**Lower-limb rehabilitation exoskeleton**

**Who needs it**
- Clinics that teach people with weak or paralysed legs to stand, walk, sit down and climb steps again.
- The patient uses crutches; a therapist walks behind and steadies the device.

**What it must do**
- Power hips and knees; keep the toes from dragging.
- Take patients 160 to 190 cm tall and up to 100 kg.
- Fit hips 340 to 430 mm wide, waists 800 to 980 mm round and lower thighs 420 to 500 mm round.
- Walk with steps up to 500 mm long, one every 1.5 s; climb 200 mm steps; rise from a chair and sit down.
- Leg lengths and hip width set by hand, without tools.

**Limits**
- Mass 25 kg.
- Passes an 800 mm clear doorway at its widest setting.
- Worn inside the patient's shoes, one or two sizes up; at most 12 mm under the sole.

**Loads**
- 1,000 N on either foot.
- The therapist lifts with 250 N on each hand.

**Power and safety**
- 4 hours of training at 70 W average.
- 25.55 V nominal supply, charged by our 29.4 V, 7 A charger.
- One stop within the therapist's reach. The legs must not fold when power goes, yet the patient can then be seated by hand.
- IEC 60601-1 and IEC 80601-2-78.

**Environment**
- Indoors, 10 to 40 °C.

**Volume and supply**
- 100 a year.
- We have machining, sheet metal, sewing and assembly. Suppliers cover casting, moulding, forging, extrusion, printing, springs, heat treatment, coating and electronics.

---

**What the leg asks for**

I start with body proportions. A thigh is about 0.245 of body height and the knee stands at about 0.285, so 160 to 190 cm means thighs of 392 to 466 mm and knees 456 to 542 mm above the floor. I give the thigh 370 to 490 and the knee 420 to 590 mm.

A 500 mm step on the shortest of these legs swings it asin(250/848) = 17° each way. I allow 21° of hip extension. Sitting sets the other ends: 108° at the hip and 112° at the knee.

Torque next. Lifting a leg onto a high step, with the hip at 68° and the knee at 88°, I allow 12.5 kg of limb at 0.33 m, or 40 N·m, and about 20 N·m more for the device. Rising is worse: some 110 kg of body and device, 0.2 m behind the knees, gives 110 × 9.81 × 0.2 / 2 = 108 N·m a knee. That lasts seconds. For speed, the knee bends 60° and straightens within 1.5 s. Each half averages 80°/s and peaks near 126°/s.

**Four drives that fit in two thighs**

I want one drive, used four times: 400 alike a year rather than two families. A 150 W motor gives 0.42 N·m at 3,400 rpm. A 120:1 strain wave set behind a 20 to 24 tooth belt makes 144:1, so the joint gets 0.42 × 144 × 0.75 = 45 N·m lasting, at 140°/s. The 115 N·m peak asks 115 / (144 × 0.75) = 1.06 N·m of the motor, which its maker and the gear's must confirm.

Motor and gear could sit on one axis. Gear 35 mm, motor 31, brake 12 and lid 2 then stack to 80 mm. Side by side, with the belt over them, they take 60. That saves 40 mm over both legs and leaves the gear's centre hollow for the hip's cable. The price is length: each drive reaches 183 mm from its joint. Two need 366 mm, which just fits the 370 mm thigh.

A foot's load lies about 70 mm inboard of the link plates, so every step tips the joint sideways with 70 N·m. A crossed roller ring, 60 × 76 × 8, needs only 8 mm of depth; a pair of ball bearings would need spacing that I don't have. The ring sees 2 × 70 / 0.068 + 1,000 = 3.1 kN, to be checked against its static rating.

Housings and lids are milled from 6061. A casting would still need every seat machined. The hub and output flange are turned from 42CrMo4.

**Legs that change length under load**

A plain clamp is the obvious lock. With 2,500 N of cam force and friction of 0.15 on two faces it holds 750 N, less than the 1,000 N on the foot. The shank's 5,000 N cam would hold 1,500 N, which a stumble can exceed. So both telescopes have teeth, in steps of 5 mm of leg length, which carry the load along the leg.

In the thigh a single beam beside the drives would add width. Two 16 × 4 mm tubes run inside the housings instead, one each side of the motor. They lie 92 mm outboard of the foot's load, so each bends with 46 N·m. At a notch the section modulus is about 310 mm³, which gives 150 MPa. Hence tempered 42CrMo4, with notch roots of 1 mm radius. At the longest setting the tubes reach only 31 mm into the knee drive, as the shortest leaves no room for more. Wear of that short seat, and fatigue at the notches, must still be worked out.

The shank is a 16 × 30 mm bar of 7075 in a milled channel, leaning 8° inward to bring the ankle towards the foot. Lips close the channel over the bar. I estimate 4.4 kN on its 5 kN cam at the longest setting, still to be tested.

**Ankle and shoe**

The ankle needs no motor, only toe lift. A 22 N/mm spring, compressed 6.7 mm with the foot square to the shank, acts 23.5 mm behind the pin: 3.5 N·m. Foot and shoe need about 1.5. Inside the shoe lie a 5 mm bracket of hardened 420, a 3 mm spring-steel plate and a 2 mm insole, 10 mm in all. The bracket runs on under the ball of the foot, because the plate alone would have to carry roll-off.

**Pelvis and back**

Hip width could come from swapped spacers, but that needs tools. I use two 7075 slides in one beam, each with a lead screw, a handwheel and two cams. They set 320 to 460 mm between the hip plates. A milled arm joins each slide to its hip drive, and an eccentric tilts it from 3° out to 4° in.

The therapist's handles are 22 × 1.5 mm stainless tube. At the block's edge 250 N × 129 mm over 464 mm³ gives 70 MPa. A milled back frame ties handles, beam, battery case and corset together. The corset goes from 865 to 1,085 mm round, and from 710 to 930 with two foam fillers. Thigh cuffs go from 380 to 560.

At this volume I cut, fold, mill and turn. The few awkward small plastic parts are printed in nylon, and cloth and webbing are cut flat. Batteries, gears, motors, brakes, bearings, cams and buckles are bought.

**Power that can be taken away**

29.4 V means seven lithium cells in series. Two 5.7 Ah packs hold 2 × 25.55 × 5.7 = 291 Wh, one pack for each leg. The stop button feeds the relays, the gate drivers and the brakes, so even a welded relay can't keep a motor driven. The brakes are spring applied: 0.8 N·m × 144 holds 115 N·m at the joint. Each has a latching hand release, so that the patient can be seated.

Each leg's lead runs through the pelvic arm and the hip's hollow shaft, then lies in a flat spiral that winds with the stride. The spiral's inner turn has a radius of only 21 mm, so the lead's life there is to be tested. A loop crosses the thigh's telescope.

**Building and servicing it**

The drives are built on the bench. Case, beam, slides, handles and arms go onto the back frame. Hip drives, rods, knee drives and links follow, then cables, covers and sleeves, and last the feet, cuffs and corset. Sleeves unzip, and the drive lids behind them come off with five screws each, at the knee once its two cams are out.

**Check against the brief**

- Height and hips: met. The cloth inside each hip plate takes about 4 mm a side. Both thigh cuffs set fully inward would meet at the narrowest settings, so large thighs need a wider one.
- Waist and thigh girth: met, 710 to 1,085 and 380 to 560 mm, except for 500 mm thighs at 340 mm hips. There each shell ends 92 + 12 − 60 − 2 × 19 = 6 mm from the middle, and its buckle needs 14. Buckles and rivets must move to the front.
- 500 mm steps: met with the trunk upright, 17° of 21°.
- One step in 1.5 s: met at 24 V only if the swing may fill at least 1.35 of the 1.5 s, as 126 of 140°/s leaves little; with both feet down for longer, or near an empty pack's 21 V (140 × 21 / 24 = 122°/s), missed. The motors need a faster winding, and boards that carry its higher current.
- 200 mm steps: reach met; that pose lifts the ankle 304 mm at a 450 mm thigh, and about 267 mm on the shortest patient. Lifting the whole body on one leg can ask more than 115 N·m of the knee unless crutches and the other leg help, so climbing counts as missed until the knee is stronger. A yielding knee means a fall, so its drive and brake must be sized to the knee's whole load, muscles' share included, when a healthy 100 kg wearer climbs on crutches with the device's mass and no push from the rear foot. Whether a stronger drive still fits the shortest thigh, and can serve the hips too, is to be checked.
- Chair: angles met; 108 of 115 N·m on paper, too close for an estimate, so it needs the stronger knee too, to be tested with patients.
- Toes: 3.5 N·m of lift, to be tested in walking.
- Settings by hand: met for leg lengths and hip width. Moving a cuff inward and setting foot eversion do need a key.
- 25 kg: missed. The pieces add up to about 28.9 kg, even with frame, beam, links and housings pocketed. I know no cheap cure: will the buyer accept that, plus what the changes here add?
- Doorway: met. 2 × (256 + 68 of slide + 24 of tilt) = 696 mm, cams shut.
- Under the sole: met, 10 mm.
- Shoes: missed for small feet. At 160 cm, two sizes up, a shoe is about 243 + 15 + 13 = 271 mm inside, and the footplate is 288 mm long. Plate and insole must also come in shorter sizes.
- 1,000 N on a foot: to be tested. I estimate 570 MPa in the foot bracket at roll-off. The width slide is twisted at every stride, and its break drops the patient. A bar 30 mm high would see about 131 MPa of amplitude against 145 at its widest, a margin of only 1.1. So the bar is 44 mm high, with the added 14 mm below the cams' slot. The slot's two sides then lie 25.3 instead of 18.3 mm apart, and the twist bends them with less force: 131 × 18.3 / 25.3 = 95 MPa, and 145 / 95 = 1.5. It is still the part I trust least.
- 250 N a hand: met, 70 MPa in the handle tube at the block's edge and about 90 at the screw hole inside it, against a yield of about 205.
- 4 hours at 70 W: missed once the packs age. It needs 280 of the 291 Wh, so new packs just do it on paper, but with a fifth aged away only 0.8 × 291 = 233 Wh are left. They must grow by half, to 1.5 × 5.7 = 8.55 Ah, and heavier, in a deeper case and shield: 0.8 × 2 × 25.55 × 8.55 = 350 Wh once a fifth has aged away.
- Supply and charger: met. Seven cells give 7 × 3.65 = 25.55 V and fill at 7 × 4.2 = 29.4 V; each pack may take 8 A, the charger gives 7.
- Stop and hand release: provided. Holding isn't shown: the brake's 115 N·m is only 6% above the 108 of rising, so it must grow with the knee's drive. The standards and 10 to 40 °C are to be tested, above all motor heat under the sleeves.
- 100 a year: met by processes without large tools.

Two more trade-offs. The ankle spring will tire if it is driven from stop to stop at every step, so it is inspected at service. A broken one can trip the patient, so it must also be renewed at a step count to be found on a rig. And with both cuffs set right back they pass at full knee bend by only about 2 mm, which I'll check on the first leg. That can crush a finger, so the shank cuffs must sit lower on the leg until a finger has room, and further inward, clear of the shank's channel; the knee needs its 112° for sitting. Whether the two legs' buckles then still pass each other at the narrowest hips is to be checked.

**Open points**

- The model that follows has the width slide's 44 mm bar, but lacks all the other changes that the check above asks for.
- Motors and their boards, knee drive, thigh tubes, battery packs, ankle spring, footplates, thigh and shank cuffs and the buyer's answer on mass hold up its release.

design.py (build123d, millimetres) builds the pieces and their assembly, and ends with product, the parts list, where each made piece names the folder of its shop programs. Its other words: bodies: what moves as one, the first standing still; joins: how the copies of a body hold; joints: a tree, each at 0 in the pose drawn; stops: copies that meet at the end of a range; loops: pins that close a linkage; couples: gears, screws, belts and cables; followers: pushed along until they touch; springs: their two ends; order: each copy with the way it comes from, and how far; show: about six seconds of the product at work; stands: false if it is held, hung or bolted down; slings: cloth or cord fast to two bodies; carries: the load of its use; yearly: how many are made in a year; spec: the ratings, loads, sizes and flows of such a product; drives: what moves each axis; tools: tool points with their payload; balances: it walks, flies, swims or balances; harnesses: wires and cables with their ends, holds and runs, cut to length. Part 1 of 4:

FILE: design.py
"""Lower-limb rehabilitation exoskeleton: four like drives at hips and knees, passive ankles, hand-set slides."""
import functools
import math

from build123d import *


# ---- Skeleton and pose. The wearer faces +y; the right leg is at +x.
THIGH, SHANK, ANKLE_HIGH = 450, 375, 95
TRUNK_LEAN, THIGH_LEAN, SHANK_LEAN = 5, -5, -8.5
HIP_FLEXION, HIP_EXTENSION, KNEE_FLEXION, KNEE_EXTENSION = 108, 21, 112, 2
PLANTAR, DORSAL, EVERSION, ABDUCTION, ADDUCTION = 25, 15, 5, 3, 4
THIGH_TRAVEL, SHANK_TRAVEL, WIDTH_TRAVEL, BACK_TRAVEL = (-80, 40), (-50.5, 121.2), (-2, 68), (0, 60)
THIGH_CUFF_TRAVEL, THIGH_CUFF_INWARD, SHANK_CUFF_TRAVEL, SHANK_CUFF_INWARD = (0, 50), 30, (-10, 30), 30
LINK_X, DRIVE_X = (162, 172), 173  # the link plates, and the drives' inner faces, from the middle

# ---- Cam levers, and the teeth that they lock in thigh and shank.
CAM_SIZES = {6: (18, 16), 8: (22, 20)}  # stud: thrust washer, cam
CAM_WASHER, CAM_THROW, CAM_OPEN = 3, 1.4, 90
NOTCH_WIDE, NOTCH_DEEP, TOOTH_WIDE, SHANK_STEP = 2.5, 1, 2.3, 5.05
ROD_NOTCH_WIDE, ROD_NOTCH_DEEP, ROD_NOTCH_R, JAW_TOOTH_WIDE, JAW_TOOTH_HIGH, THIGH_STEP = 3, 1.8, 1, 2.8, 0.9, 5

# ---- Drive: origin on the joint axis in the inner face, z outward
DRIVE_R, DRIVE_END, SPLIT, DRIVE_TOP, DRIVE_EDGE, DRIVE_WALL = 56, 183, 30, 60, 4, 2.5
ROLLER_BORE, ROLLER_D, ROLLER_Z = 60, 76, (5, 13)  # crossed roller ring
SPLINE_D, SPLINE_Z, FLEX_Z, FLEX_BOSS, FLEX_BORE = 85, (25, 32), 15, 44, 24.5  # strain wave set size 25; the input shaft's bearing passes its bore
REDUCER_RATIO, MOTOR_TEETH, INPUT_TEETH, BELT_PITCH = 120, 20, 24, 5
MOTOR_X, MOTOR_D, MOTOR_LEDGE, PLATE_TOP, BRAKE_Z = 85, 60, 26, 34.5, (45, 57)
BELT_Z, INPUT_CAP_TOP, GUARD_Z = (36.5, 43.5), 35, (46.5, 48)
INPUT_BEARINGS_Z, MOTOR_BEARINGS_Z = (10, 33), (4.5, 28.5)
CAP_CIRCLE, SPLINE_CIRCLE, FLEX_CIRCLE, LINK_CIRCLE, WAVE_CIRCLE, LINK_PILOT = 85, 77, 34, 50, 25, 28
LUG_X, LUG_HALF, LINK_R, LINK_RELIEF_R = (48.5, 60), 6, 54, 44  # end stop
ROD_D, ROD_BORE, ROD_Y, ROD_Z, ROD_START, ROD_LONG, ROD_STOP_X, KEYWAY_FLOOR = 16, 8, 43, 16, 123, 215, 177, 5.7  # thigh telescope
TUBE_SEAT, TUBE_D, TUBE_BORE, HUB_NOSE, TUBE_KEY_Z = 11, 10.9, 9.4, 0.5, (48.4, 54)  # the wire tube; half of its wall stands on as the drum's key
COIL_R, COIL_Z, GUARD_EYE_X, DRUM_EYE, DRUM_MIDDLE = (21, 41.7), 53, 20, -66, 136  # the hip lead's spiral, and the drum's angle at mid-stroke
RELEASE_R, RELEASE_AT, RELEASE_SWING, RELEASE_D, RELEASE_Z = 38, -80, 25, 8, (49.2, 51.2)  # the brake's hand release, about the motor
JAW_X, JAW_Y, JAW_Z, JAW_HALF = 164, 30, (16.5, 28.5), 8.5
LOCK_Z, JAW_SPRING_Z, JAW_SPRING_D = (19, 28), (12.5, 19), 9  # the knee drive's toothed jaw
DECK_Z, PCB = 27, 1.6
THIGH_CUFF_X, POST_D, POST_BORE = 124, 13, 8.4  # above the knee; the cuff's cam bears on a post through lid and housing
LID_SCREWS = [(-52, 0), (-26, 45), (-26, -45), (66, 52.5), (66, -52.5)]
LID_SEAT = 38
INPUT_SEAT, MOTOR_SEAT = 24.01, 15.99  # H7 for bearings 6802, whose outer rings slide in, and K7 for 688
INPUT_JOURNAL, MOTOR_JOURNAL = 15.01, 8.006  # m5 and k5 in the same bearings
FLEX_SCREWS, SPLINE_HOLES, RING_NIP = 8, 12, 0.1  # RING_NIP: by which cap and flange clamp the roller rings first
GEAR_PIN, GEAR_PIN_HOLE, FLEX_PIN_CIRCLE = (4, 12), 4.1, 37  # two spring pins in each spline shear at 200 N m or more, and give for their holes' scatter
MOTOR_SCREWS = [(x, y) for x in (-26.5, 26.5) for y in (-28, 28)]
CAN_SCREWS, ENCODER_SCREWS, BRAKE_SCREWS = [(0, 36), (0, -36)], [(13, 0), (-13, 0)], [(21.5, 0), (0, 22), (0, -22)]
GUARD_SCREWS, HEAD_SCREW = [(44, 26), (44, -26)], (-5.5, 48.5)
MOTOR_BOARD_SCREWS = [(127.5, 32), (127.5, -32), (176.5, 17), (176.5, -17)]
LOOP_SOCKET = (141, 43.8)  # the motor board's sockets for the thigh's cable loop, one for each hand
BUS_PEGS = [(LOOP_SOCKET[0] + 4.32, side * LOOP_SOCKET[1] + y) for side in (1, -1) for y in (2.35, -2.35)]
GUIDE_SCREWS = [(THIGH_CUFF_X, 22), (THIGH_CUFF_X, -22)]
LOOP_OUTLET, COVER_X, COVER_ROOF, COVER_SEAT, COVER_T, CABLE_D = (169, 41, 35), 158.2, 36.2, 35.2, 1.5, 6.6

# ---- Trunk: origin midway between the hips, upright.
SHIELD_HALF, SHIELD_Z, SHIELD_Y, SHIELD_BOW, SHIELD_T = 93, (-77, 337), -239, 1180, 4
SHIELD_MID = sum(SHIELD_Z) / 2
MOUNT_OFF, MOUNT_SCREW_Y = 175, -208
CASE_HALF, CASE_Z, CASE_Y, CASE_T = 85, (-70, 322), -160, 2  # CASE_Y: the floor's inner face
FRAME_Y, FRAME_HALF, FRAME_Z = (-158, -132), 45, (-60, 350)
SLIDE_Y, SLIDE_Z, SLIDE_HIGH, BEAM_HALF, BEAM_HIGH = (-186, -168), 85, 30, 137, 46
SLIDE_DROP = 14  # by which the slides' bars and the beam are deeper below the cams, against the twist of each stride; the handle blocks lie above
SLIDE_SLOT_X = 156  # each stride twists the slide's bar, so the cams' slot ends in the deep head
SLIDE_SHOULDER_X, SLIDE_ROOT_R = BEAM_HALF - WIDTH_TRAVEL[0], 5  # the head's shoulders meet the beam's end at the narrowest setting
WIDTH_CAMS_X, BEAM_SCREWS_X = (98, 126), (47, 65)
DOWEL_D, DOWEL_LONG, DOWELS_Z = 5, 16, (9, -9)  # in the width nuts and handle blocks
LEAD_Y, LEAD_Z, NUT_X = -196, 19, (4, 14)
TILT_PIVOT, TILT_HANDLE, TILT_CAMS, TILT_THROW = (173, 85), (199, 85), [(197, 59), (173, 35)], 2  # the cams open below the therapist's handle
TILT_JOURNAL, TILT_CRANK = 16, 10  # large enough to lock itself
ARM_ANGLE, ARM_HALF, ARM_NECK, ARM_OUT, ARM_POST_Z, ARM_ENTRY = 155, 21, 34, 208, (50, 120), 128
ARM_START, ARM_END_R, ARM_ROOT_R, ARM_NECK_END = 64, 8, 6, 100  # where the arm rises from the hip's plate; corners and root are rounded for the side moment of each step
ARM_LUG_X, ARM_LUG_Z = 185, 25  # the lug under the post, for the lower tilt cam
ARM_WAY = (82, 149)  # the cable way, along the arm; it leaves a wall behind the upper tilt cam's hole
HANDLE_D, HANDLE_Y, HANDLE_Z, HANDLE_X, HANDLE_TOP, HANDLE_BEND = 22, -215, 123, (39, 202), 247, 62
GRIP_D, GRIP_TOP, COLLAR_HIGH, HANDLE_LEAN, PENDANT_LEAN = 30, 233, 22, 7, -15
SWITCH_AT, SOCKET_AT = (-200, 236), (-204, 210)
BATTERY, BATTERY_Z, STRAP_SCREW_X, TRAY_T = (130, 40, 68), (-29, 281), 74, 4
BOARD_SIZE, BOARD_X, BOARD_Z, BOARD_HOLES = (74, 84), 43, 204, [(x, y) for x in (-32, 32) for y in (-37, 37)]
CASE_SCREWS, SHELL_SCREWS = [(0, 40), (0, 230)], [(x, z) for z in (-40, 40, 200) for x in (-30, 30)]
SHELL_WASHER_T = 0.8  # washers spread the screws' load on the plastic shell
BACK_CAMS = [(-30, 336), (30, 336)]
CABLE_SLOT_X, FRAME_CLIPS_Z = 24, (112, 74)
CORSET_HALF, CORSET_R, CORSET_Y, CORSET_Z, CORSET_T = (152, 111), 80, -18, (103, 278), 8
# The corset stands drawn tight, at a girth of 865. Each tail lets out 110 and keeps 40 of lap, for 1085; the panel's wings cover the gap.
BELTS_Z, BELT_WIDE, PANEL_HALF, BUCKLE_Y, TAIL_WRAP, SHELL_WRAP = (160, 226), 50, 52, 7, 88, 70  # the wraps in degrees round a corner
FILLER_T, FILLER_Z = 25, (BELTS_Z[0] - BELT_WIDE / 2, BELTS_Z[1] + BELT_WIDE / 2)  # two pads that peel out; with them the girth is 710 to 930
LOOP_X, CORSET_SCREWS = 40, SHELL_SCREWS[4:]
SOCKET_HOLES, TONGUE_HOLES = [(-15, 12), (-15, -12)], [(16, 12), (16, -12)]
SOCKET_RIVETS, TONGUE_RIVETS = ([(BUCKLE_Y + y, BELTS_Z[0] + z) for y, z in holes] for holes in (SOCKET_HOLES, TONGUE_HOLES))

# ---- Shank: origin on the knee axis. Ankle block: origin on the ankle axis.
STRUT_LEAN, STRUT_X, EVERSION_UP, STRUT_HALF = 8, 146, 42, (8, 15)
SHANK_CAM_UP, SHANK_SPRING_UP, SHANK_GUIDE_UP, CHANNEL_END, STRUT_TOP = 83.5, 75.5, 68.5, 63, 223  # along the strut, from the eversion axis
LINK_OUT, GUIDE_HALF = 19, 22
LINK_STEP_Z, LINK_ROOT_R = -84, 15  # where the guide rises from the knee's plate; the root is rounded for the side moment of each step
LIP_X, LIP_HALF, LIP_TOP = (-11.5, -8.05), 12, 90  # the lips that close the channel's mouth over the slider
SHANK_DOWEL, SHANK_SPRING_X, SHANK_SPRING_D, SHANK_SLOT, SHANK_POCKET = (6, 24), (-2, 14), 5, 8.4, 15
SHANK_CUFF_DOWN, RAIL_X, BAR_Y, BAR_HALF = 164, (201, 211), (-78, -68), 18
FOOT_X, BRACKET_T, FOOTPLATE_T, BLOCK_X, BLOCK_Y, BLOCK_TOP, CLEVIS_ROOF, SHOULDER = 137.5, 5, 3, (127, 158), (-32, 32), 52, 15.5, 10
HUB_X, HUB_THREAD, ANKLE_PIN_D, ANKLE_BUSH, CLEVIS_OUT = (132, 146), 17, 10, (12, 7, 18), 151  # ANKLE_BUSH: outside, length, flange
SPRING_X, SPRING_Y, SPRING_Z, SPRING_D, SPRING_WIRE, DORSAL_STOP_Y = 135.2, -23.5, (1, 47), 12.5, 2.2, 24
PLUNGER_Z, PLUNGER_TRAVEL, LOBE_R, PLUG_THREAD = -2, (-2.65, 14.15), 5, (14, 1)
EVERSION_BOLT_D, EVERSION_BOLT_LONG, EVERSION_BOLT_PLAIN = 6, 70, 46  # ISO 7380-1, threaded at its end only
EVERSION_LOCK = (2.4, -14)  # from the eversion axis
TAIL_X, TAIL_LONG, TAIL_FLOOR, JACK_Z = 150, 21, 19, 25  # the slider's tail, and the screw that props it
FOOT_SCREWS = [(91, 22), (103, 22), (85, 62), (103, 62), (90, 168), (101, 168)]  # clear of the tongue's most bent stretch
FOOT_OUTLINE = [(91, -38), (112, -28), (123, 7), (127, 57), (131, 110), (137, 167), (127, 222), (104, 250), (82, 247), (64, 215), (60, 160), (66, 110), (67, 60), (61, 10), (69, -25)]

# ---- Cuffs: half width, half depth, corner radius, half height at the back, half height at the lobes.
# They stand empty and drawn tight, at girths of 380 and 325. The thin shells spread, and the ladders let them out to 560 and 485.
# Each holder slides inward on its bar by as much as the limb's radius grows, so that the cuff's outer side stays clear of the device.
THIGH_CUFF, SHANK_CUFF = (60, 62, 40, 56, 62), (50, 56, 34, 36, 60)
THIGH_CUFF_AT, SHANK_CUFF_AT = (92, -12), (99, -4)  # at every setting they pass each other at the knee's end stop
CUFF_T, LINER_T, PAD_T, CUFF_STRAP_Z, CUFF_RIVET_Y, CUFF_RIVET_D = 1.5, 5, 8, 34, -10, 6
BAND_T, BAND_HALF, BUCKLE_FLOOR, LADDER_T, LADDER_HALF, LADDER_PITCH, PAWL_X = 2, 20, 1.5, 2, 11, 4, 22
THIGH_HOLDER, SHANK_HOLDER = (4, 44), (8, 35)  # web, half height
CUFF_PLATE_T, CUFF_SCREWS, HOLDER_SCREWS = 2, [(x, z) for x in (-9, 9) for z in (-12, 12)], [(2, 0), (26, 0)]
THIGH_PLATE_Z, INSET_SCREWS = 33, [(-THIGH_CUFF_INWARD / 2, z) for z in (11, -11)]  # the inset screws lie under the liner
THIGH_CUFF_SCREWS = [(x, math.copysign(THIGH_PLATE_Z, z)) for x, z in CUFF_SCREWS]
GUIDE_T, CUFF_ARM_T, CUFF_ARM_SIDE, CUFF_NUT_T, CUFF_NUT_HALF = 4, 8, 11, 6, 9

CLEAR = {2.5: 2.9, 3: 3.4, 4: 4.5, 5: 5.5, 6: 6.6, 8: 9}  # ISO 273 medium
PITCH = {2.5: 0.45, 3: 0.5, 4: 0.7, 5: 0.8, 6: 1, 8: 1.25, 10: 1.5}
CUT, KEEP = Mode.SUBTRACT, Mode.INTERSECT
O = [(0, 0)]


# ======== Features. Across x a sketch lies in (y, z), across y in (x, z), across z in (x, y).
def polar(r, angle, across=0):
    a = math.radians(angle)
    return r * math.cos(a) - across * math.sin(a), r * math.sin(a) + across * math.cos(a)


def bolt_circle(d, count, start=0):
    return [polar(d / 2, start + 360 * k / count) for k in range(count)]


def level(axis, at):
    return {"x": Plane.YZ.offset(at), "y": Plane.XZ.offset(-at), "z": Plane.XY.offset(at)}[axis]


def pad(sketch, start, end, axis="z", mode=Mode.ADD):
    way = {"x": (1, 0, 0), "y": (0, 1, 0), "z": (0, 0, 1)}[axis]
    extrude([level(axis, min(start, end)) * face for face in sketch.faces()], abs(end - start), dir=way, mode=mode)


def circles(d, at=O):
    with BuildSketch() as s:
        with Locations(*at):
            Circle(d / 2)
    return s.sketch


def oblong(u0, u1, v0, v1, r=0):
    with BuildSketch() as s:
        with Locations(((u0 + u1) / 2, (v0 + v1) / 2)):
            RectangleRounded(abs(u1 - u0), abs(v1 - v0), r) if r else Rectangle(abs(u1 - u0), abs(v1 - v0))
    return s.sketch


def slot(a, b, wide):
    with BuildSketch() as s:
        SlotCenterPoint(((a[0] + b[0]) / 2, (a[1] + b[1]) / 2), b, wide)
    return s.sketch


def arc_slot(r, start, sweep, wide):
    with BuildSketch() as s:
        with BuildLine(mode=Mode.PRIVATE):
            middle = CenterArc((0, 0), r, start, sweep)
        SlotArc(middle, wide)
    return s.sketch


def outline(*corners):
    """A polygon; a corner's third number is its radius."""
    points = [c[:2] for c in corners]
    clockwise = sum(a[0] * b[1] - b[0] * a[1] for a, b in zip(points, points[1:] + points[:1])) < 0
    with BuildSketch() as s:
        Polygon(*(points[::-1] if clockwise else points), align=None)
        for u, v, r in (c for c in corners if len(c) == 3):
            fillet(s.vertices().sort_by_distance((u, v, 0))[0], r)
    return s.sketch


def both_sides(*corners):
    """An outline that is symmetric about u = 0, from its half at +u."""
    return outline(*corners, *[(-c[0], *c[1:]) for c in corners[::-1] if c[0]])


def boss(d, start, end, at=O, axis="z"):
    pad(circles(d, at), start, end, axis)


def bore(d, start, end, at=O, axis="z"):
    pad(circles(d, at), start, end, axis, CUT)


def lead_in(d, wide, start, toward, at=O, axis="z"):
    """A 90 degree countersink from `wide` at the face down to d."""
    deep = math.copysign((wide - d) / 2, toward - start)
    for spot in at:
        mouth, foot = (level(axis, z).from_local_coords(spot) for z in (start, start + deep))
        add(Solid.make_cone(wide / 2, d / 2, abs(deep), Plane(mouth, z_dir=foot - mouth)), mode=CUT)


def seat(d, start, end, at=O, axis="z"):
    bore(d, start, end, at, axis)
    lead_in(d, d + 0.6, start, end, at, axis)


def tapped(m, start, end, at=O, axis="z"):
    """A blind thread, drilled three pitches deeper."""
    bore(m, start, end, at, axis)
    bore(m - PITCH[m], start, end + math.copysign(3 * PITCH[m], end - start), at, axis)


def countersunk(m, start, end, at=O, axis="z"):
    bore(CLEAR[m], start, end, at, axis)
    lead_in(CLEAR[m], 2.24 * m, start, end, at, axis)


def turned(*steps, mode=Mode.ADD):
    """Revolves (diameter, z) corners about z."""
    revolve(Plane.XZ * outline(*[(d / 2, *rest) for d, *rest in steps]).face(), Axis.Z, mode=mode)


def hexagon(across):
    with BuildSketch() as s:
        RegularPolygon(across / 2, 6, major_radius=False)
    return s.sketch


def left_hand(right, about=Plane.YZ):
    with BuildPart() as p:
        add(right)
        mirror(about=about, mode=Mode.REPLACE)
    return p.part


# ======== Standard parts. Screws in metal are set with medium thread lock.
def shank_of(m, long):
    tip = min(0.12 * m, 0.6)
    return [(m, tip - long), (m - 2 * tip, -long), (0, -long)]


@functools.cache
def cap_screw(m, long):
    head, key = {2.5: (4.5, 2), 3: (5.5, 2.5), 4: (7, 3), 5: (8.5, 4), 6: (10, 5)}[m]
    with BuildPart() as p:
        turned((0, m), (0.9 * head, m), (head, 0.9 * m), (head, 0), (m, 0), *shank_of(m, long))
        pad(hexagon(key), 0.45 * m, m, mode=CUT)
    return p.part


@functools.cache
def button_screw(m, long):
    head, key = {3: (5.7, 2), 4: (7.6, 2.5), 5: (9.5, 3), 6: (10.5, 4)}[m]
    with BuildPart() as p:
        turned((0, 0.55 * m), (0.47 * head, 0.55 * m), (0.85 * head, 0.3 * m), (head, 0.08 * m), (head, 0), (m, 0), *shank_of(m, long))
        pad(hexagon(key), 0.2 * m, m, mode=CUT)
    return p.part


@functools.cache
def flat_screw(m, long):
    with BuildPart() as p:
        turned((0, 0), (2.24 * m, 0), (m, -0.62 * m), *shank_of(m, long))
        pad(hexagon({3: 2, 4: 2.5, 5: 3, 6: 4}[m]), -0.44 * m, 0, mode=CUT)
    return p.part


@functools.cache
def set_screw(m, long):
    with BuildPart() as p:
        turned((0, 0), (m, 0), *shank_of(m, long))
        pad(hexagon(m / 2), -m / 2, 0, mode=CUT)
    return p.part


def tapping_screw():
    with BuildPart() as p:
        turned((0, 1.8), (2.8, 1.8), (4.2, 1), (4.2, 0), (2.2, 0), (2.2, -4.7), (0.4, -6.5), (0, -6.5))
    return p.part


@functools.cache
def ring(inside, outside, start, end):
    with BuildPart() as p:
        boss(outside, start, end)
        bore(inside, start, end)
    return p.part


@functools.cache
def dowel(d, long):
    with BuildPart() as p:
        boss(d + 0.01, 0, long)  # m6
        chamfer(p.edges().filter_by(GeomType.CIRCLE), d / 10)
    return p.part


@functools.cache
def spring_pin(d, long):
    with BuildPart() as p:
        turned((0.6 * d, 0), (d - 0.5, 0), (d + 0.02, 0.7), (d + 0.02, long - 0.7), (d - 0.5, long), (0.6 * d, long))
        pad(oblong(0, d, -0.2, 0.2), 0, long, mode=CUT)
    return p.part


def clinch_nut():
    with BuildPart() as p:
        turned((3, -0.9), (4.2, -0.9), (4.2, 0), (6.3, 0), (6.3, 1.5), (3, 1.5))
    return p.part


def rivet(d, grip):
    crown = (1.35 * d, 0.6 * d, 0.65 * d)
    with BuildPart() as p:
        turned((0, crown[1]), crown, (1.75 * d, 0), (d, 0), (d, -grip), (1.75 * d, -grip), (crown[0], -grip - crown[1], crown[2]), (0, -grip - crown[1]))
    return p.part


def e_clip():
    with BuildPart() as p:
        add(ring(7, 14, 0, 0.9))
        pad(oblong(0, 8, -3, 3), 0, 0.9, mode=CUT)
    return p.part


@functools.cache
def cam_blade(m, reach):
    """A cam's lever, shut, pointing along +x; origin under its thrust washer."""
    d = CAM_SIZES[m][1]
    z = CAM_WASHER + d / 2
    with BuildPart() as p:
        boss(d, -d / 2, d / 2, [(0, z)], "y")
        pad(outline((1, z + d / 2 - 0.5), (0.3 * reach, z + 3, 30), (0.7 * reach, z + 5, 40), (reach, z + 1), (reach, z - 2), (0.7 * reach, z + 1, 40), (0.3 * reach, z - 2, 30), (4, z - 2)), -7, 7, "y")
        pad(outline((-12, -12), (reach, -7, 6), (reach, 7, 6), (-12, 12)), 0, 2 * z, mode=KEEP)
    return p.part


@functools.cache
def cam_lever(m, stud, reach):
    """The cam of a plain clamp; lever, thrust washer and stud are one solid"""
    blade, (washer, d) = cam_blade(m, reach), CAM_SIZES[m]
    with BuildPart() as p:
        turned((0, CAM_WASHER + 1), (washer - 2, CAM_WASHER + 1), (washer, CAM_WASHER), (washer, 0), (m, 0), *shank_of(m, stud))
        add(blade)
        boss(d / 2, -d / 2 - 0.5, d / 2 + 0.5, [(0, CAM_WASHER + d / 2)], "y")
    return p.part


CAM_PIVOT = {m: CAM_WASHER + d / 2 + CAM_THROW for m, (_, d) in CAM_SIZES.items()}


def lock_lever(m, reach):
    """The lever of a toothed lock's cam: a quarter turn up lets the stud out by the throw."""
    blade, stud = cam_blade(m, reach), m / 2
    with BuildPart() as p:
        add(blade)
        pad(oblong(-12, stud + 0.02, 0, CAM_PIVOT[m] + stud + 0.02), -stud - 0.2, stud + 0.2, "y", CUT)
        bore(m + 2.1, -12, 12, [(0, CAM_PIVOT[m])], "y")
    return p.part


def lock_stud(m, long):
    half = CAM_SIZES[m][1] / 2 + 0.5
    with BuildPart() as p:
        turned((0, CAM_PIVOT[m]), (m, CAM_PIVOT[m]), *shank_of(m, long))
        boss(m + 2, -half, half, [(0, CAM_PIVOT[m])], "y")
    return p.part


def lock_washer(m):
    return ring(m + 0.2, CAM_SIZES[m][0], 0, CAM_WASHER)


def coil(d, wire, ends):
    return ring(d - 2 * wire, d, 0, ends[1] - ends[0])


def make_cable_clip():
    with BuildPart() as p:
        pad(oblong(-4, 4, -6, 6, 1), 0, 1.5)
        pad(both_sides((4.6, 1), (4.6, 9.6, 4)), -2.5, 2.5, "x")
        bore(CABLE_D, -4, 4, [(0, 5)], "x")
    return p.part


# ======== Drive
SPLINE_SCREWS = bolt_circle(SPLINE_CIRCLE, SPLINE_HOLES, 90)[1:]  # the joint encoder lies under the twelfth hole
SPLINE_PINS, FLEX_PINS = bolt_circle(SPLINE_CIRCLE, 2, 165), bolt_circle(FLEX_PIN_CIRCLE, 2, 67.5)
JAW_SCREWS = [(JAW_X, JAW_Y), (JAW_X, -JAW_Y)]


def drive_outline(inset=0, end=DRIVE_END):
    with BuildSketch() as s:
        Circle(DRIVE_R - inset)
        Rectangle(end, 2 * (DRIVE_R - inset), align=(Align.MIN, Align.CENTER))
    return s.sketch


def make_drive_housing():
    rods = [(y, ROD_Z) for y in (ROD_Y, -ROD_Y)]
    with BuildPart() as p:
        pad(drive_outline(), 0, SPLIT)
        fillet(p.edges().group_by(Axis.Z)[0].sort_by(Axis.X)[:-1], DRIVE_EDGE)
        pad(oblong(*LUG_X, -LUG_HALF, LUG_HALF, 1.5), -6, 0)
        seat(94, 0, ROLLER_Z[0])  # bearing cap
        seat(ROLLER_D, *ROLLER_Z)
        bore(70, 0, SPLIT)
        seat(SPLINE_D, SPLIT, SPLINE_Z[0])
        pad(oblong(-10, 10, 28, 53, 3.5), 14, SPLIT, mode=CUT)  # joint encoder
        pad(oblong(MOTOR_X - 33.5, MOTOR_X + 33.5, -41, 41, 3.5), MOTOR_LEDGE, SPLIT, mode=CUT)
        pad(oblong(100, DRIVE_END + 10, DRIVE_WALL - DRIVE_R, DRIVE_R - DRIVE_WALL, 3.5), DECK_Z, SPLIT, mode=CUT)
        for side in (1, -1):
            way = [side * (ROD_Y + v * (ROD_D / 2 + 0.4)) for v in (-1, 1)]
            for start, end, floor in ((28, 61, 7), (33, 61, 3), (71, 122, 3)):  # the rod's way, with a bridge for the lid's screw
                pad(oblong(start, end, *way, 6), floor, SPLIT, mode=CUT)
            pad(oblong(126, 171, side * 36, side * 50, 5.5), 0, 5, mode=CUT)  # lightening
            pad(oblong(119, 129.5, side * 9, side * 27, 3.5), 14, SPLIT, mode=CUT)
        pad(oblong(JAW_X - JAW_HALF, JAW_X + JAW_HALF, -53.5, 53.5, 3.5), JAW_Z[0], SPLIT, mode=CUT)
        for start, sweep in ((64, 7), (130, 40), (190, 40), (250, 46)):
            pad(arc_slot(49.5, start, sweep, 7), 8, SPLIT, mode=CUT)  # lightening
        boss(7, DECK_Z, SPLIT, MOTOR_BOARD_SCREWS)
        boss(POST_D, MOTOR_LEDGE, SPLIT, [(THIGH_CUFF_X, 0)])
        bore(66, 3, SPLIT, [(MOTOR_X, 0)])
        pad(oblong(138, 154, -26, 4, 2), DECK_Z, SPLIT - 1)  # heat sink under the bridge
        pad(outline((132, -31, 5.5), (152, -31, 5.5), (152, -19, 3), (179, -19, 5.5), (179, 19, 5.5), (152, 19, 3), (152, 31, 5.5), (132, 31, 5.5)), 0, JAW_Z[0] - 3, mode=CUT)
        pad(oblong(132, 152, -31, 31, 5.5), 0, DECK_Z - 3, mode=CUT)
        seat(ROD_D, DRIVE_END, 54, rods, "x")
        tapped(3, ROLLER_Z[0], 12, bolt_circle(CAP_CIRCLE, 6))
        tapped(3, SPLINE_Z[0], 18, SPLINE_SCREWS)
        bore(GEAR_PIN[0], 19, SPLINE_Z[0], SPLINE_PINS)
        tapped(3, SPLIT, 21, LID_SCREWS + GUARD_SCREWS)
        tapped(3, SPLIT, 23, MOTOR_BOARD_SCREWS)
        tapped(2.5, 14, 9, [HEAD_SCREW])
        tapped(4, MOTOR_LEDGE, 17, [(MOTOR_X + x, y) for x, y in MOTOR_SCREWS])
        tapped(4, 0, 10, GUIDE_SCREWS)
        bore(6, 0, JAW_Z[0], JAW_SCREWS)
        bore(JAW_SPRING_D + 0.5, JAW_SPRING_Z[0], JAW_Z[0], JAW_SCREWS)
        bore(4, 0, ROD_Z, [(ROD_STOP_X, y) for y, _ in rods])
        bore(POST_BORE, 0, SPLIT, [(THIGH_CUFF_X, 0)])
    return p.part


def make_drive_lid():
    with BuildSketch() as room:
        add(drive_outline(DRIVE_WALL, DRIVE_END + 20))
        add(circles(11, LID_SCREWS), mode=CUT)
        fillet(room.vertices().filter_by(lambda v: min(math.dist((v.X, v.Y), s) for s in LID_SCREWS) < 6), 5.5)
        add(circles(POST_D, [(THIGH_CUFF_X, 0)]), mode=CUT)
    with BuildPart() as p:
        pad(drive_outline(), SPLIT, DRIVE_TOP)
        fillet(p.edges().group_by(Axis.Z)[-1].sort_by(Axis.X)[:-1], DRIVE_EDGE)
        pad(room.sketch, SPLIT, DRIVE_TOP - 2, mode=CUT)
        for x, y in LID_SCREWS:
            pad(slot((x, y), (min(x, 1.2 * x), 1.2 * y), 7), LID_SEAT, DRIVE_TOP, mode=CUT)
        bore(CLEAR[3], SPLIT, DRIVE_TOP, LID_SCREWS)
        bore(POST_BORE, SPLIT, DRIVE_TOP, [(THIGH_CUFF_X, 0)])
        bore(11, SPLIT, DRIVE_TOP, JAW_SCREWS)
        pad(Pos(MOTOR_X, 0) * arc_slot(RELEASE_R, RELEASE_AT + 1, RELEASE_SWING - 2, RELEASE_D + 2), DRIVE_TOP - 2, DRIVE_TOP, mode=CUT)
    return p.part


def make_bearing_cap():
    with BuildPart() as p:
        turned((71.6, 0), (93.2, 0), (93.8, 0.3), (93.8, 4.4), (92.8, 5 - RING_NIP), (ROLLER_D - 0.4, 5 - RING_NIP), (ROLLER_D - 0.4, 5), (69.6, 5), (69.6, 4), (71, 4), (71, 0.5))
        countersunk(3, 0, 5, bolt_circle(CAP_CIRCLE, 6))
    return p.part


def make_output_hub():
    with BuildPart() as p:
        turned((TUBE_SEAT + 0.6, HUB_NOSE), (19.3, HUB_NOSE), (19.96, HUB_NOSE + 0.4), (19.96, 5), (ROLLER_BORE - 1, 5), (ROLLER_BORE, 5.5), (ROLLER_BORE, ROLLER_Z[1]), (64, ROLLER_Z[1]), (64, 16),
               (FLEX_BOSS, 16), (FLEX_BOSS, FLEX_Z), (24.6, FLEX_Z), (INPUT_SEAT, FLEX_Z - 0.3), (INPUT_SEAT, 10), (21, 10), (21, 9), (TUBE_SEAT, 9), (TUBE_SEAT, HUB_NOSE + 0.3))
        bore(5, 0, 16, bolt_circle(LINK_CIRCLE, 6, 30) + bolt_circle(FLEX_CIRCLE, FLEX_SCREWS))
        tapped(3, 5, 12, bolt_circle(LINK_CIRCLE, 2))
        bore(GEAR_PIN[0], 0, 16, FLEX_PINS)
    return p.part


FLANGE_POCKET = (23.5, 41, 1, 5 - RING_NIP)  # for lightness


def make_output_flange():
    with BuildPart() as p:
        turned((22, -3), (LINK_PILOT - 1, -3), (LINK_PILOT - 0.04, -2.5), (LINK_PILOT - 0.04, -1), (62.4, -1), (63, -0.7), (63, 4.2), (62.4, 5), (ROLLER_BORE - 0.6, 5), (ROLLER_BORE - 0.6, 5 - RING_NIP), (20.6, 5 - RING_NIP), (20, 4.6), (20, -2))
        add(ring(*FLANGE_POCKET), mode=CUT)
        bore(CLEAR[5], -1, 5, bolt_circle(LINK_CIRCLE, 6, 30))
        countersunk(3, -1, 5, bolt_circle(LINK_CIRCLE, 2))
    return p.part


def make_wire_tube():
    """Pressed into the hub's reamed bore up to its collar, which squares it in the hollow input shaft."""
    mouth, tight, (step, top) = HUB_NOSE - 1.5, TUBE_SEAT + 0.03, TUBE_KEY_Z
    with BuildPart() as p:
        turned((16, mouth), (16, HUB_NOSE), (tight, HUB_NOSE), (tight, 9), (TUBE_D, 9.5), (TUBE_D, top), (TUBE_BORE, top), (TUBE_BORE, mouth, 2))
        pad(oblong(0, 8, -8, 8), step, top, mode=CUT)
    return p.part


def make_flexspline():
    with BuildPart() as p:
        turned((FLEX_BORE, FLEX_Z), (FLEX_BOSS, FLEX_Z), (FLEX_BOSS, 17), (62.4, 17), (62.4, SPLINE_Z[1]), (61.2, SPLINE_Z[1]), (61.2, 17.6), (FLEX_BOSS, 17.6), (FLEX_BOSS, 18), (FLEX_BORE, 18))
        bore(CLEAR[5], FLEX_Z, 18, bolt_circle(FLEX_CIRCLE, FLEX_SCREWS))
        bore(GEAR_PIN_HOLE, FLEX_Z, 18, FLEX_PINS)
    return p.part


def make_circular_spline():
    with BuildPart() as p:
        add(ring(62.6, SPLINE_D, *SPLINE_Z))
        bore(CLEAR[3], *SPLINE_Z, bolt_circle(SPLINE_CIRCLE, SPLINE_HOLES))
        bore(GEAR_PIN_HOLE, *SPLINE_Z, SPLINE_PINS)
    return p.part


def make_wave_generator():
    with BuildPart() as p:
        turned((18, 25.5), (61, 25.5), (61, 32), (45, 32), (45, 30), (18, 30))
        countersunk(3, 30, 25, bolt_circle(WAVE_CIRCLE, 3))
    return p.part


def make_input_shaft():
    with BuildPart() as p:
        turned((12, 10), (14.4, 10), (INPUT_JOURNAL, 10.3), (INPUT_JOURNAL, 15), (17.6, 15), (17.6, 21.5), (32, 21.5), (32, 25.5), (17.96, 25.5), (17.96, 32.6), (17.2, 33),
               (INPUT_JOURNAL, 33), (INPUT_JOURNAL, 38), (14.97, 38.5), (14.97, 44.7), (14.4, 45), (12, 45))
        bore(3, 21, 26, bolt_circle(WAVE_CIRCLE, 3))
        pad(oblong(-10, -7, -8, 8), 39.5, 45, mode=CUT)  # flat for the set screw
    return p.part


def make_input_cap():
    with BuildPart() as p:
        turned((SPLINE_D + 0.6, 30.5), (89, 30.5), (89, INPUT_CAP_TOP), (28, INPUT_CAP_TOP), (28, 39), (21, 39), (21, 38.2), (INPUT_SEAT, 38.2), (INPUT_SEAT, 33.3), (24.6, 33),
               (63.6, 33), (63.6, SPLINE_Z[1]), (SPLINE_D + 0.04, SPLINE_Z[1]), (SPLINE_D + 0.04, 30.8))
        add(ring(66, 70.4, SPLINE_Z[1], SPLINE_Z[1] + 1.2), mode=CUT)  # groove for O-ring 66 x 1.5
        countersunk(3, INPUT_CAP_TOP, 30, SPLINE_SCREWS)
    return p.part


def make_o_ring():
    with BuildPart() as p:
        Torus(33.75, 0.75)
    return p.part


def pulley_d(teeth):
    return teeth * BELT_PITCH / math.pi - 1.14  # HTD 5M: the pitch line lies 0.57 over the tips


def pulley_grooves(teeth):
    with BuildSketch() as s:
        with PolarLocations(pulley_d(teeth) / 2 + 1.45, teeth):
            SlotCenterToCenter(4, 3.2)
    return s.sketch


def make_input_pulley():
    d = pulley_d(INPUT_TEETH)
    with BuildPart() as p:
        turned((29, 36), (d, 36), (d, 44), (41, 44), (41, 45.8), (15, 45.8), (15, 39.8), (15.6, 39.5), (29, 39.5))
        pad(pulley_grooves(INPUT_TEETH), 36, 44, mode=CUT)
        bore(3, -20, 0, [(0, 42.2)], "x")
    return p.part


def make_motor_pulley():
    d = pulley_d(MOTOR_TEETH)
    with BuildPart() as p:
        turned((8.6, 34.8), (34, 34.8), (34, BELT_Z[0]), (d, BELT_Z[0]), (d, 44), (8, 44), (8, 35.1))
        pad(pulley_grooves(MOTOR_TEETH), BELT_Z[0], 44, mode=CUT)
        bore(3, -20, 0, [(0, 40)], "x")
    return p.part


def belt_line(out):
    big, small = pulley_d(INPUT_TEETH) / 2 + out, pulley_d(MOTOR_TEETH) / 2 + out
    angle = math.degrees(math.acos((big - small) / MOTOR_X))
    (ax, ay), (bx, by) = polar(big, angle), polar(small, angle)
    with BuildSketch() as s:
        with BuildLine():
            ThreePointArc((ax, ay), (-big, 0), (ax, -ay))
            Line((ax, -ay), (MOTOR_X + bx, -by))
            ThreePointArc((MOTOR_X + bx, -by), (MOTOR_X + small, 0), (MOTOR_X + bx, by))
            Line((MOTOR_X + bx, by), (ax, ay))
        make_face()
    return s.sketch


def make_belt():
    with BuildPart() as p:
        pad(belt_line(1.7), *BELT_Z)
        pad(belt_line(0), *BELT_Z, mode=CUT)
    return p.part


def motor_flange():
    with BuildSketch() as s:
        add(outline((32, -33, 4), (32, 33, 4), (12, 33, 6), (6, 40.5, 4), (-6, 40.5, 4), (-12, 33, 6), (-32, 33, 4), (-32, -33, 4), (-12, -33, 6), (-6, -40.5, 4), (6, -40.5, 4), (12, -33, 6)))
        for x, y in MOTOR_SCREWS:
            add(slot((x - 1, y), (x + 1, y), CLEAR[4]), mode=CUT)  # belt tension
    return s.sketch


def make_motor_can():
    with BuildPart() as p:
        pad(motor_flange(), MOTOR_LEDGE, SPLIT)
        boss(63.6, 3.5, MOTOR_LEDGE)
        seat(MOTOR_D, SPLIT, 10)
        bore(56, 9.5, 10)
        seat(MOTOR_SEAT, 9.5, MOTOR_BEARINGS_Z[0])
        bore(13, 0, 5)
        bore(3, MOTOR_LEDGE, SPLIT, CAN_SCREWS)
    return p.part


def lead_post(side, play=0):
    return oblong(8 - play, 15 + play, side * (17 - play), side * (24 + play), 2 + play)


def make_motor_plate():
    with BuildPart() as p:
        pad(motor_flange(), SPLIT, PLATE_TOP)
        boss(MOTOR_D - 0.04, MOTOR_BEARINGS_Z[1], SPLIT)
        boss(7, PLATE_TOP, BRAKE_Z[0], BRAKE_SCREWS)
        seat(MOTOR_SEAT, MOTOR_BEARINGS_Z[1], 33.7)
        bore(13, SPLIT, PLATE_TOP)
        for side in (1, -1):
            pad(lead_post(side, 0.3), 28, PLATE_TOP, mode=CUT)
        countersunk(3, PLATE_TOP, 28, CAN_SCREWS + ENCODER_SCREWS)
        tapped(3, BRAKE_Z[0], 39, BRAKE_SCREWS)
    return p.part


def make_motor_stator():
    with BuildPart() as p:
        add(ring(39, MOTOR_D, 10, 25))
        pad(lead_post(-1), 24, 42)
    return p.part


def make_rotor_shaft():
    with BuildPart() as p:
        turned((0, 4.5), (7.4, 4.5), (MOTOR_JOURNAL, 4.8), (MOTOR_JOURNAL, 9.5), (10, 9.5), (10, 11), (23, 11), (23, 12), (19.96, 12), (19.96, 22.5), (19, 23), (9.96, 23), (9.96, 28.5),
               (MOTOR_JOURNAL, 28.5), (MOTOR_JOURNAL, 33.5), (7.97, 34), (7.97, 54.5), (7, 55), (0, 55))
        pad(oblong(-6, -3.5, -5, 5), 36, 55, mode=CUT)  # flat for pulley and brake hub
    return p.part


def make_motor_encoder():
    with BuildPart() as p:
        add(ring(17, 35, 24.5, 28.5))
        pad(outline((4, 12), (15, 6), (15, 20), (8, 20)), 25.3, 28.5)
        pad(lead_post(1), 25.3, 42)
        bore(3, 24, 29, ENCODER_SCREWS)
    return p.part


def make_brake():
    with BuildPart() as p:
        turned((16, BRAKE_Z[0]), (52, BRAKE_Z[0]), (52, BRAKE_Z[1]), (16, BRAKE_Z[1]), (16, 49.1), (37, 49.1), (37, 46.9), (16, 46.9))
        add(ring(49.4, 53, *RELEASE_Z), mode=CUT)
        countersunk(3, BRAKE_Z[1], BRAKE_Z[0], BRAKE_SCREWS)
    return p.part


def make_brake_release():
    """A ring whose ramps lift the armature off the disc, with a detent at each end. Its knob stands through the lid, and is thumbed over through the sleeve. The ramps are left out"""
    low, high, knob = RELEASE_Z[0] + 0.05, RELEASE_Z[1] - 0.05, polar(RELEASE_R, RELEASE_AT)
    with BuildPart() as p:
        boss(55, low, high)
        pad(slot((0, 0), knob, RELEASE_D + 2), low, high)
        bore(49.5, low, high)
        boss(RELEASE_D, high, DRIVE_TOP + 2.2, [knob])
        fillet(p.edges().group_by(Axis.Z)[-1], 1)
    return p.part


def make_brake_disc():
    with BuildPart() as p:
        turned((8, 45.5), (15, 45.5), (15, 47), (36, 47), (36, 49), (15, 49), (15, 53), (8, 53))
        pad(oblong(-5, -3.5, -3, 3), 45.5, 53)
    return p.part


def make_encoder_head():
    """Bedded in silicone sealant, which shuts its pocket against the grease; the film is left out"""
    with BuildPart() as p:
        pad(oblong(-9.9, 9.9, 30, 52.9, 3.5), 14, SPLIT)
        bore(69, 14, SPLIT)
        bore(SPLINE_D + 0.2, SPLINE_Z[0], SPLIT)
        bore(CLEAR[2.5], 14, SPLIT, [HEAD_SCREW])
    return p.part


def make_belt_guard():
    """Its floor and rim are the tray in which the hip lead's spiral winds and unwinds."""
    lane, top = COIL_R[1], DRIVE_TOP - 2.3
    rim, feet = 2 * lane + CABLE_D, [polar(41, 135), polar(41, 225)]
    with BuildPart() as p:
        add(ring(rim, rim + 2.4, GUARD_Z[0], top))
        pad(oblong(0, 30, 30, 50), GUARD_Z[1], top, mode=CUT)
        boss(rim + 1, *GUARD_Z)
        pad(outline((0, -31), (48.5, -31, 5), (48.5, 31, 5), (GUARD_EYE_X + 4, lane + 5), (0, lane + 4)), *GUARD_Z)
        pad(oblong(lane - 4.8, lane + 4.8, GUARD_Z[0], top), GUARD_EYE_X - 2.5, GUARD_EYE_X + 2.5, "x")
        bore(CABLE_D, GUARD_EYE_X - 2.5, GUARD_EYE_X + 2.5, [(lane, COIL_Z)], "x")
        lead_in(CABLE_D, CABLE_D + 1, GUARD_EYE_X - 2.5, GUARD_EYE_X, [(lane, COIL_Z)], "x")
        boss(7.5, SPLIT, GUARD_Z[0], GUARD_SCREWS)
        boss(5, INPUT_CAP_TOP, GUARD_Z[0], feet)
        bore(TUBE_D + 2, *GUARD_Z)
        bore(CLEAR[3], SPLIT, GUARD_Z[1], GUARD_SCREWS)
    return p.part


DRUM_RUN = 7  # the lead lies flat so far from the axis, and then turns into the spiral
DRUM_BEND = (COIL_R[0] ** 2 - DRUM_RUN ** 2) / (2 * COIL_R[0])


def make_cable_drum():
    """Turns with the pelvic arm. The lead lies still in the tube and in the drum's channel, and the hip's stroke only winds its spiral."""
    low, top, lane, channel = TUBE_KEY_Z[0], DRIVE_TOP - 2.4, COIL_R[0], CABLE_D + 0.6
    floor, roof = COIL_Z - CABLE_D / 2 - 0.2, COIL_Z + CABLE_D / 2 + 0.2
    with BuildPart() as eye:
        pad(oblong(lane - 6, lane + 4.6, -2.5, 2.5, 1.2), low, top)
        bore(CABLE_D, -3, 3, [(lane, COIL_Z)], "y")
    with BuildPart() as p:
        boss(2 * lane - channel, low, top)
        pad(slot((0, 0), (DRUM_RUN, 0), channel), floor, top, mode=CUT)
        pad(Pos(DRUM_RUN, -DRUM_BEND) * arc_slot(DRUM_BEND, -50, 140, channel), floor, roof, mode=CUT)
        add(Rot(0, 0, DRUM_EYE) * eye.part)
        bore(TUBE_BORE, low, top)
        pad(circles(TUBE_D + 0.1) & oblong(-8, 0, -8, 8), low, TUBE_KEY_Z[1] + 0.3, mode=CUT)
    return p.part


def make_motor_board():
    with BuildPart() as p:
        pad(oblong(122, 181, -52.5, 52.5, 2), 0, PCB)
        pad(slot((110, 0), (THIGH_CUFF_X, 0), 15), 0, PCB, mode=CUT)
        bore(12, 0, PCB, JAW_SCREWS)
        bore(3.2, 0, PCB, MOTOR_BOARD_SCREWS)
        bore(3, 0, PCB, BUS_PEGS)
    return p.part


def make_board_cover():
    """Shuts the drive's end between board and lid, and grips the cable loop, which lies in the bay over its roof"""
    (x, y, z), floor, side, t = LOOP_OUTLET, SPLIT + PCB, DRIVE_R - DRIVE_WALL - 0.2, COVER_T
    slant, screws = x - y + 1.5, MOTOR_BOARD_SCREWS[2:]
    outlet = Plane((x, y, 0), x_dir=(1, 1, 0), z_dir=(1, -1, 0))
    with BuildPart() as p:
        pad(outline((COVER_X - t, -side), (DRIVE_END, -side), (DRIVE_END, 23), (172, 23), (172, 33), (166, 38), (COVER_X - t, 29)), floor, COVER_ROOF)
        pad(outline((150, t - side), (DRIVE_END - t, t - side), (DRIVE_END - t, 23 - t), (172 - t, 23 - t), (172 - t, 32.3), (150, 49.4)), floor, COVER_ROOF - t, mode=CUT)
        pad(outline((COVER_X - t, -side), (COVER_X, -side), (COVER_X, COVER_X - slant), (166, 166 - slant), (164, 168 - slant), (COVER_X - t, COVER_X - t + 4 - slant)), COVER_ROOF - t, DRIVE_TOP - 2.2)
        pad(outline((166, 166 - slant), (side + slant, side), (side + slant - 4, side), (164, 168 - slant)), floor, DRIVE_TOP - 2.2)
        pad(oblong(DRIVE_END - t, DRIVE_END, -side, side), DECK_Z + 0.2, floor + 0.4)
        boss(8, floor, COVER_ROOF, screws)
        bore(3.2, floor, COVER_ROOF, screws)
        bore(6.2, COVER_SEAT, COVER_ROOF, screws)
        bore(10.5, floor, COVER_ROOF, JAW_SCREWS[1:])
        for way_in in (circles(5.8, [(0, z)]), oblong(-2, 2, floor, z)):
            extrude(outlet * way_in.face(), 2, both=True, mode=CUT)
    return p.part


def make_mirrored_board_cover():
    return left_hand(make_board_cover(), Plane.XZ)


def make_thermal_pad():
    with BuildPart() as p:
        pad(oblong(138, 154, -26, 4, 2), SPLIT - 1, SPLIT)
    return p.part


# ======== Thigh
ROD_NOTCHES = [THIGH - JAW_X - ROD_START + v for v in range(THIGH_TRAVEL[0] - THIGH_STEP, THIGH_TRAVEL[1] + 2 * THIGH_STEP, THIGH_STEP)]
NOTCH_FLOOR = ROD_D / 2 - ROD_NOTCH_DEEP  # from the rod's axis


def make_thigh_rod():
    """A tough tube, as it bends with 47 N m at every step; the notches, which lie on the stretched side, have round roots."""
    keyway, tip = THIGH - ROD_STOP_X - ROD_START, ROD_D - 0.87
    with BuildSketch() as notches:
        with Locations(*[(-NOTCH_FLOOR - 2, z) for z in ROD_NOTCHES]):
            RectangleRounded(4, ROD_NOTCH_WIDE, ROD_NOTCH_R)
    with BuildPart() as p:
        turned((ROD_BORE, 0), (tip, 0), (ROD_D - 0.07, 0.8), (ROD_D - 0.07, ROD_LONG - 0.8), (tip, ROD_LONG), (ROD_BORE, ROD_LONG))
        pad(slot((0, keyway + THIGH_TRAVEL[0] + 0.2), (0, keyway + THIGH_TRAVEL[1] - 0.2), 4.4), KEYWAY_FLOOR, ROD_D, "x", CUT)
        pad(slot((0, ROD_STOP_X - ROD_START - 0.2), (0, ROD_STOP_X - ROD_START + 0.2), 4.4), KEYWAY_FLOOR + 0.3, ROD_D, "x", CUT)
        pad(notches.sketch, -ROD_D, ROD_D, "y", CUT)
    return p.part


def make_rod_jaw():
    """Clamps both rods in the hip drive."""
    with BuildPart() as p:
        pad(both_sides((ROD_Y, JAW_Z[0] + 1), (ROD_Y, ROD_Z + 4), (51.5, ROD_Z + 4), (51.5, JAW_Z[1])), -8, 8, "x")
        bore(ROD_D, -8, 8, [(y, ROD_Z - 0.025) for y in (ROD_Y, -ROD_Y)], "x")
        bore(CLEAR[6], *JAW_Z, [(0, JAW_Y), (0, -JAW_Y)])
    return p.part


LOCK_HALF, LOCK_BOSS_Y, LOCK_TIPS = (JAW_HALF - 0.1, ROD_Y + 6), (JAW_Y - 16, JAW_Y + 5), ROD_Z + ROD_D / 2 - JAW_TOOTH_HIGH
LOCK_GAPS, LOCK_GAP_Y = 4, ROD_Y - 6.5  # the tooth gaps at each end, and where they run out

def make_toothed_jaw():
    """Three teeth lie in the notches of each rod and take the stance load to the walls of the jaw's pocket; the cam only keeps them down."""
    side, end = LOCK_HALF
    with BuildSketch() as gaps:
        with GridLocations(THIGH_STEP, 2 * end, LOCK_GAPS, 2):
            SlotOverall(2 * (end - LOCK_GAP_Y), THIGH_STEP - JAW_TOOTH_WIDE, rotation=90)
    with BuildPart() as p:
        pad(oblong(-side, side, -end, end), LOCK_TIPS, LOCK_Z[1])
        pad(oblong(-side, side, *LOCK_BOSS_Y), LOCK_Z[0], LOCK_TIPS)
        pad(gaps.sketch, LOCK_TIPS, LOCK_TIPS + JAW_TOOTH_HIGH, mode=CUT)
        bore(CLEAR[6], *LOCK_Z, [(0, JAW_Y)])
    return p.part


def make_cam_spacer():
    with BuildPart() as p:
        turned((6.5, LOCK_Z[1]), (10, LOCK_Z[1]), (10, DRIVE_TOP + 1), (6.5, DRIVE_TOP + 1))
    return p.part


def make_jaw_spring():
    return coil(JAW_SPRING_D, 0.8, JAW_SPRING_Z)


def band(half_x, half_y, r, thick):
    """The plan of a sheet that is bent round a limb, from its outer sizes."""
    with BuildSketch() as s:
        RectangleRounded(2 * half_x, 2 * half_y, r)
        RectangleRounded(2 * (half_x - thick), 2 * (half_y - thick), r - thick, mode=CUT)
    return s.sketch


# Sleeves: origin on the joint axis in the middle of the drive, z along the thigh. The lower one's gaiter slides in the upper, by 27 at the longest setting.
UPPER_SLEEVE, LOWER_SLEEVE, SLEEVE_START, CLOTH = (35.5, 64, 15), (33.5, 61, 12), 72, 1
UPPER_END, LOWER_END, THIGH_GAITER, THIGH_GAITER_Z, ZIP_Y = 208, 228, (32.5, 60, 11), (218, 309), (40, 45)
RIB_PITCH, RIB_GROOVE, HEM_HIGH = 8, (0.6, 0.2), 14  # the sleeves' coating is ribbed, and their joint ends are bound with tape


def sleeve(size, end, tab):
    with BuildPart() as p:
        pad(band(*size, CLOTH), SLEEVE_START, end)
        pad(tab, size[0] - CLOTH, size[0], "x")
        pad(oblong(-40, 0, *ZIP_Y), SLEEVE_START, end, mode=CUT)
    return p.part


def plain_upper_sleeve():
    with BuildPart() as p:
        add(sleeve(UPPER_SLEEVE, UPPER_END, both_sides((46, SLEEVE_START + 1), (46, 40, 20), (34, 5, 20), (46, -44, 32))))
        pad(both_sides((48, 210), (42, 195, 6)), 0, 40, "x", CUT)  # clears the cam at the shortest setting
    return p.part


def plain_lower_sleeve():
    with BuildPart() as p:
        add(sleeve(LOWER_SLEEVE, LOWER_END, both_sides((42, SLEEVE_START + 1), (42, -22, 38))))
        for m, at in ((8, (0, THIGH_CUFF_X)), (6, (JAW_Y, JAW_X))):
            bore(CAM_SIZES[m][0] + 3, 0, 40, [at], "x")
        pad(oblong(-31, 31, THIGH_CUFF_X - 26, THIGH_CUFF_X + 26, 4), -40, 0, "x", CUT)
    return p.part


def rib_levels(end):
    return range(SLEEVE_START + HEM_HIGH + RIB_PITCH, end - 3, RIB_PITCH)


def ribbed(plain, size, end):
    wide, deep = RIB_GROOVE
    with BuildPart() as p:
        add(plain)
        for z in rib_levels(end):
            pad(band(*size, deep), z - wide / 2, z + wide / 2, mode=CUT)
    return p.part


def make_upper_sleeve():
    return ribbed(plain_upper_sleeve(), UPPER_SLEEVE, UPPER_END)


def make_lower_sleeve():
    return ribbed(plain_lower_sleeve(), LOWER_SLEEVE, LOWER_END)


def make_left_lower_sleeve():
    return left_hand(make_lower_sleeve())


def hem(half_x, half_y, r):
    """Round a sleeve's back, or its front, from the tab's edge."""
    with BuildPart() as p:
        pad(band(half_x + CLOTH, half_y + CLOTH, r + CLOTH, CLOTH), -HEM_HIGH / 2, HEM_HIGH / 2)
        pad(oblong(-40, 40, -70, r + 3 - half_y), -HEM_HIGH, HEM_HIGH, mode=KEEP)
    return p.part


def make_upper_hem():
    return hem(*UPPER_SLEEVE)


def make_lower_hem():
    return hem(*LOWER_SLEEVE)


def make_thigh_gaiter():
    with BuildPart() as p:
        pad(band(*THIGH_GAITER, CLOTH), *THIGH_GAITER_Z)
        pad(oblong(-40, 0, *ZIP_Y), *THIGH_GAITER_Z, mode=CUT)
    return p.part


def make_zip(size, start, end):
    """Shut, on a sleeve's inner side; its tapes and slider are left out"""
    with BuildSketch() as gaps:
        with Locations((sum(ZIP_Y) / 2, (start + end) / 2)):
            with GridLocations(0, 3, 1, (end - start) // 3 - 1):
                Rectangle(3.4, 0.8)
    with BuildPart() as p:
        pad(oblong(-size[0], CLOTH - size[0], *ZIP_Y), start, end)
        pad(gaps.sketch, -size[0], 0.3 - size[0], "x", CUT)
    return p.part


def make_sleeve_tape(start, half, thick):
    with BuildPart() as p:
        pad(oblong(start, start + 25, -half, half, 2), DRIVE_TOP, DRIVE_TOP + thick)
    return p.part


def make_knee_gaiter_tape():
    with BuildPart() as p:
        pad(oblong(-11, 11, -5, 5), 0, 2.3)
    return p.part


def make_hip_gaiter_tape():
    """Folded: one half lies on the arm, the other in the gaiter's hem."""
    with BuildPart() as p:
        pad(outline((7, 0), (-4.2, 0), (-1, 4.7, 24), (3, 8.4), (3.7, 7.7), (-0.2, 4.1, 23), (-2.3, 1), (7, 1)), -11, 11, "x")
    return p.part


# Gaiters are of elastane knit that stretches by 80%: the knee's front gives 52% at full flexion, and pulls its tape with about 10 N.
# In the thigh's frame about the joint: z, x inner, x outer, y back, y front, radius outer back, inner back, front.
KNEE_GAITER = [(-137, 157, 214, -64, 16, 18, 14, 5), (-112, 157, 223, -72, 21, 24, 18, 7), (-84, 157, 230, -74, 28, 28, 22, 9), (-56, 157, 235, -76, 40, 30, 24, 10), (-28, 158, 235.4, -79, 55, 30, 26, 11),
               (0, 158, 235.4, -79, 60.5, 28, 26, 11), (26, 158, 235.4, -71, 60.5, 21, 18, 11), (52, 159, 235.4, -62, 60.5, 12, 12, 11), (72, 170.6, 235.4, -59.9, 59.9, 11, 11, 11), (82, 170.6, 235.4, -59.9, 59.9, 11, 11, 11)]
HIP_GAITER = [(-82, 168.6, 237.4, -62.9, 62.9, 14, 14, 14), (-72, 168.6, 237.4, -62.9, 62.9, 14, 14, 14), (-52, 159, 237.4, -64, 63, 15, 14, 14), (-26, 158, 237.4, -71, 64, 21, 12, 15), (-2, 158, 237.4, -90, 64, 37, 10, 15),
              (20, 158, 237.4, -99, 61, 45, 10, 15), (40, 158, 237.4, -96, 50, 45, 10, 16), (53, 159, 236, -82, 34, 42, 10, 17), (61, 163, 231, -58, 17, 32, 12, 18), (64, 172, 221, -38, 2, 18, 12, 14)]
GAITER_SEAM_X, GAITER_MOUTH_Y = 188, -86


def eased(rows, count=30):
    """Rows at even steps, on curves that pass through the given ones and never overshoot them."""
    steps = [math.hypot(b[0] - a[0], max(abs(v - u) for u, v in zip(a[1:5], b[1:5]))) for a, b in zip(rows, rows[1:])]
    rates = [[(v - u) / h for u, v in zip(a, b)] for a, b, h in zip(rows, rows[1:], steps)]
    slopes = [rates[0], *([2 * p * q / (p + q) if p * q > 0 else 0 for p, q in zip(a, b)] for a, b in zip(rates, rates[1:])), rates[-1]]
    out = []
    for i in range(count):
        s, k = i * sum(steps) / (count - 1), 0
        while k < len(steps) - 1 and s > steps[k]:
            s, k = s - steps[k], k + 1
        t, h = s / steps[k], steps[k]
        out.append([(1 + 2 * t) * (1 - t) ** 2 * a + t * (1 - t) ** 2 * h * p + t * t * (3 - 2 * t) * b + t * t * (t - 1) * h * q for a, b, p, q in zip(rows[k], rows[k + 1], slopes[k], slopes[k + 1])])
    return out


def gaiter_rows(rows, wall=0, capped=False):
    rows = eased(rows)
    out = []
    for k, row in enumerate(rows):
        a, b = rows[max(k - 1, 0)], rows[min(k + 1, len(rows) - 1)]
        slope = [(b[i] - a[i]) / (b[0] - a[0]) for i in range(5)]
        drop = wall * capped * max(0, 1 - (len(rows) - 1 - k) / 6)
        inset = [max(wall * math.hypot(1, s) - drop * abs(s), 0.3 * wall) for s in slope]
        out.append((row[0] - drop, *(row[i] + inset[i] * (1 if i % 2 else -1) for i in range(1, 5)), *(r - wall for r in row[5:])))
    return out


def gaiter_section(z, x0, x1, y0, y1, back_out, back_in, front):
    return Plane.XY.offset(z) * outline((x0, y0, back_in), (x1, y0, back_out), (x1, y1, front), (x0, y1, front)).face()


@functools.cache
def gaiter(hip):
    rows = HIP_GAITER if hip else KNEE_GAITER
    skin, room = ([gaiter_section(*row) for row in gaiter_rows(rows, wall, hip)] for wall in (0, CLOTH))
    with BuildPart() as p:
        loft(skin)
        loft(room, mode=CUT)
    return p.part
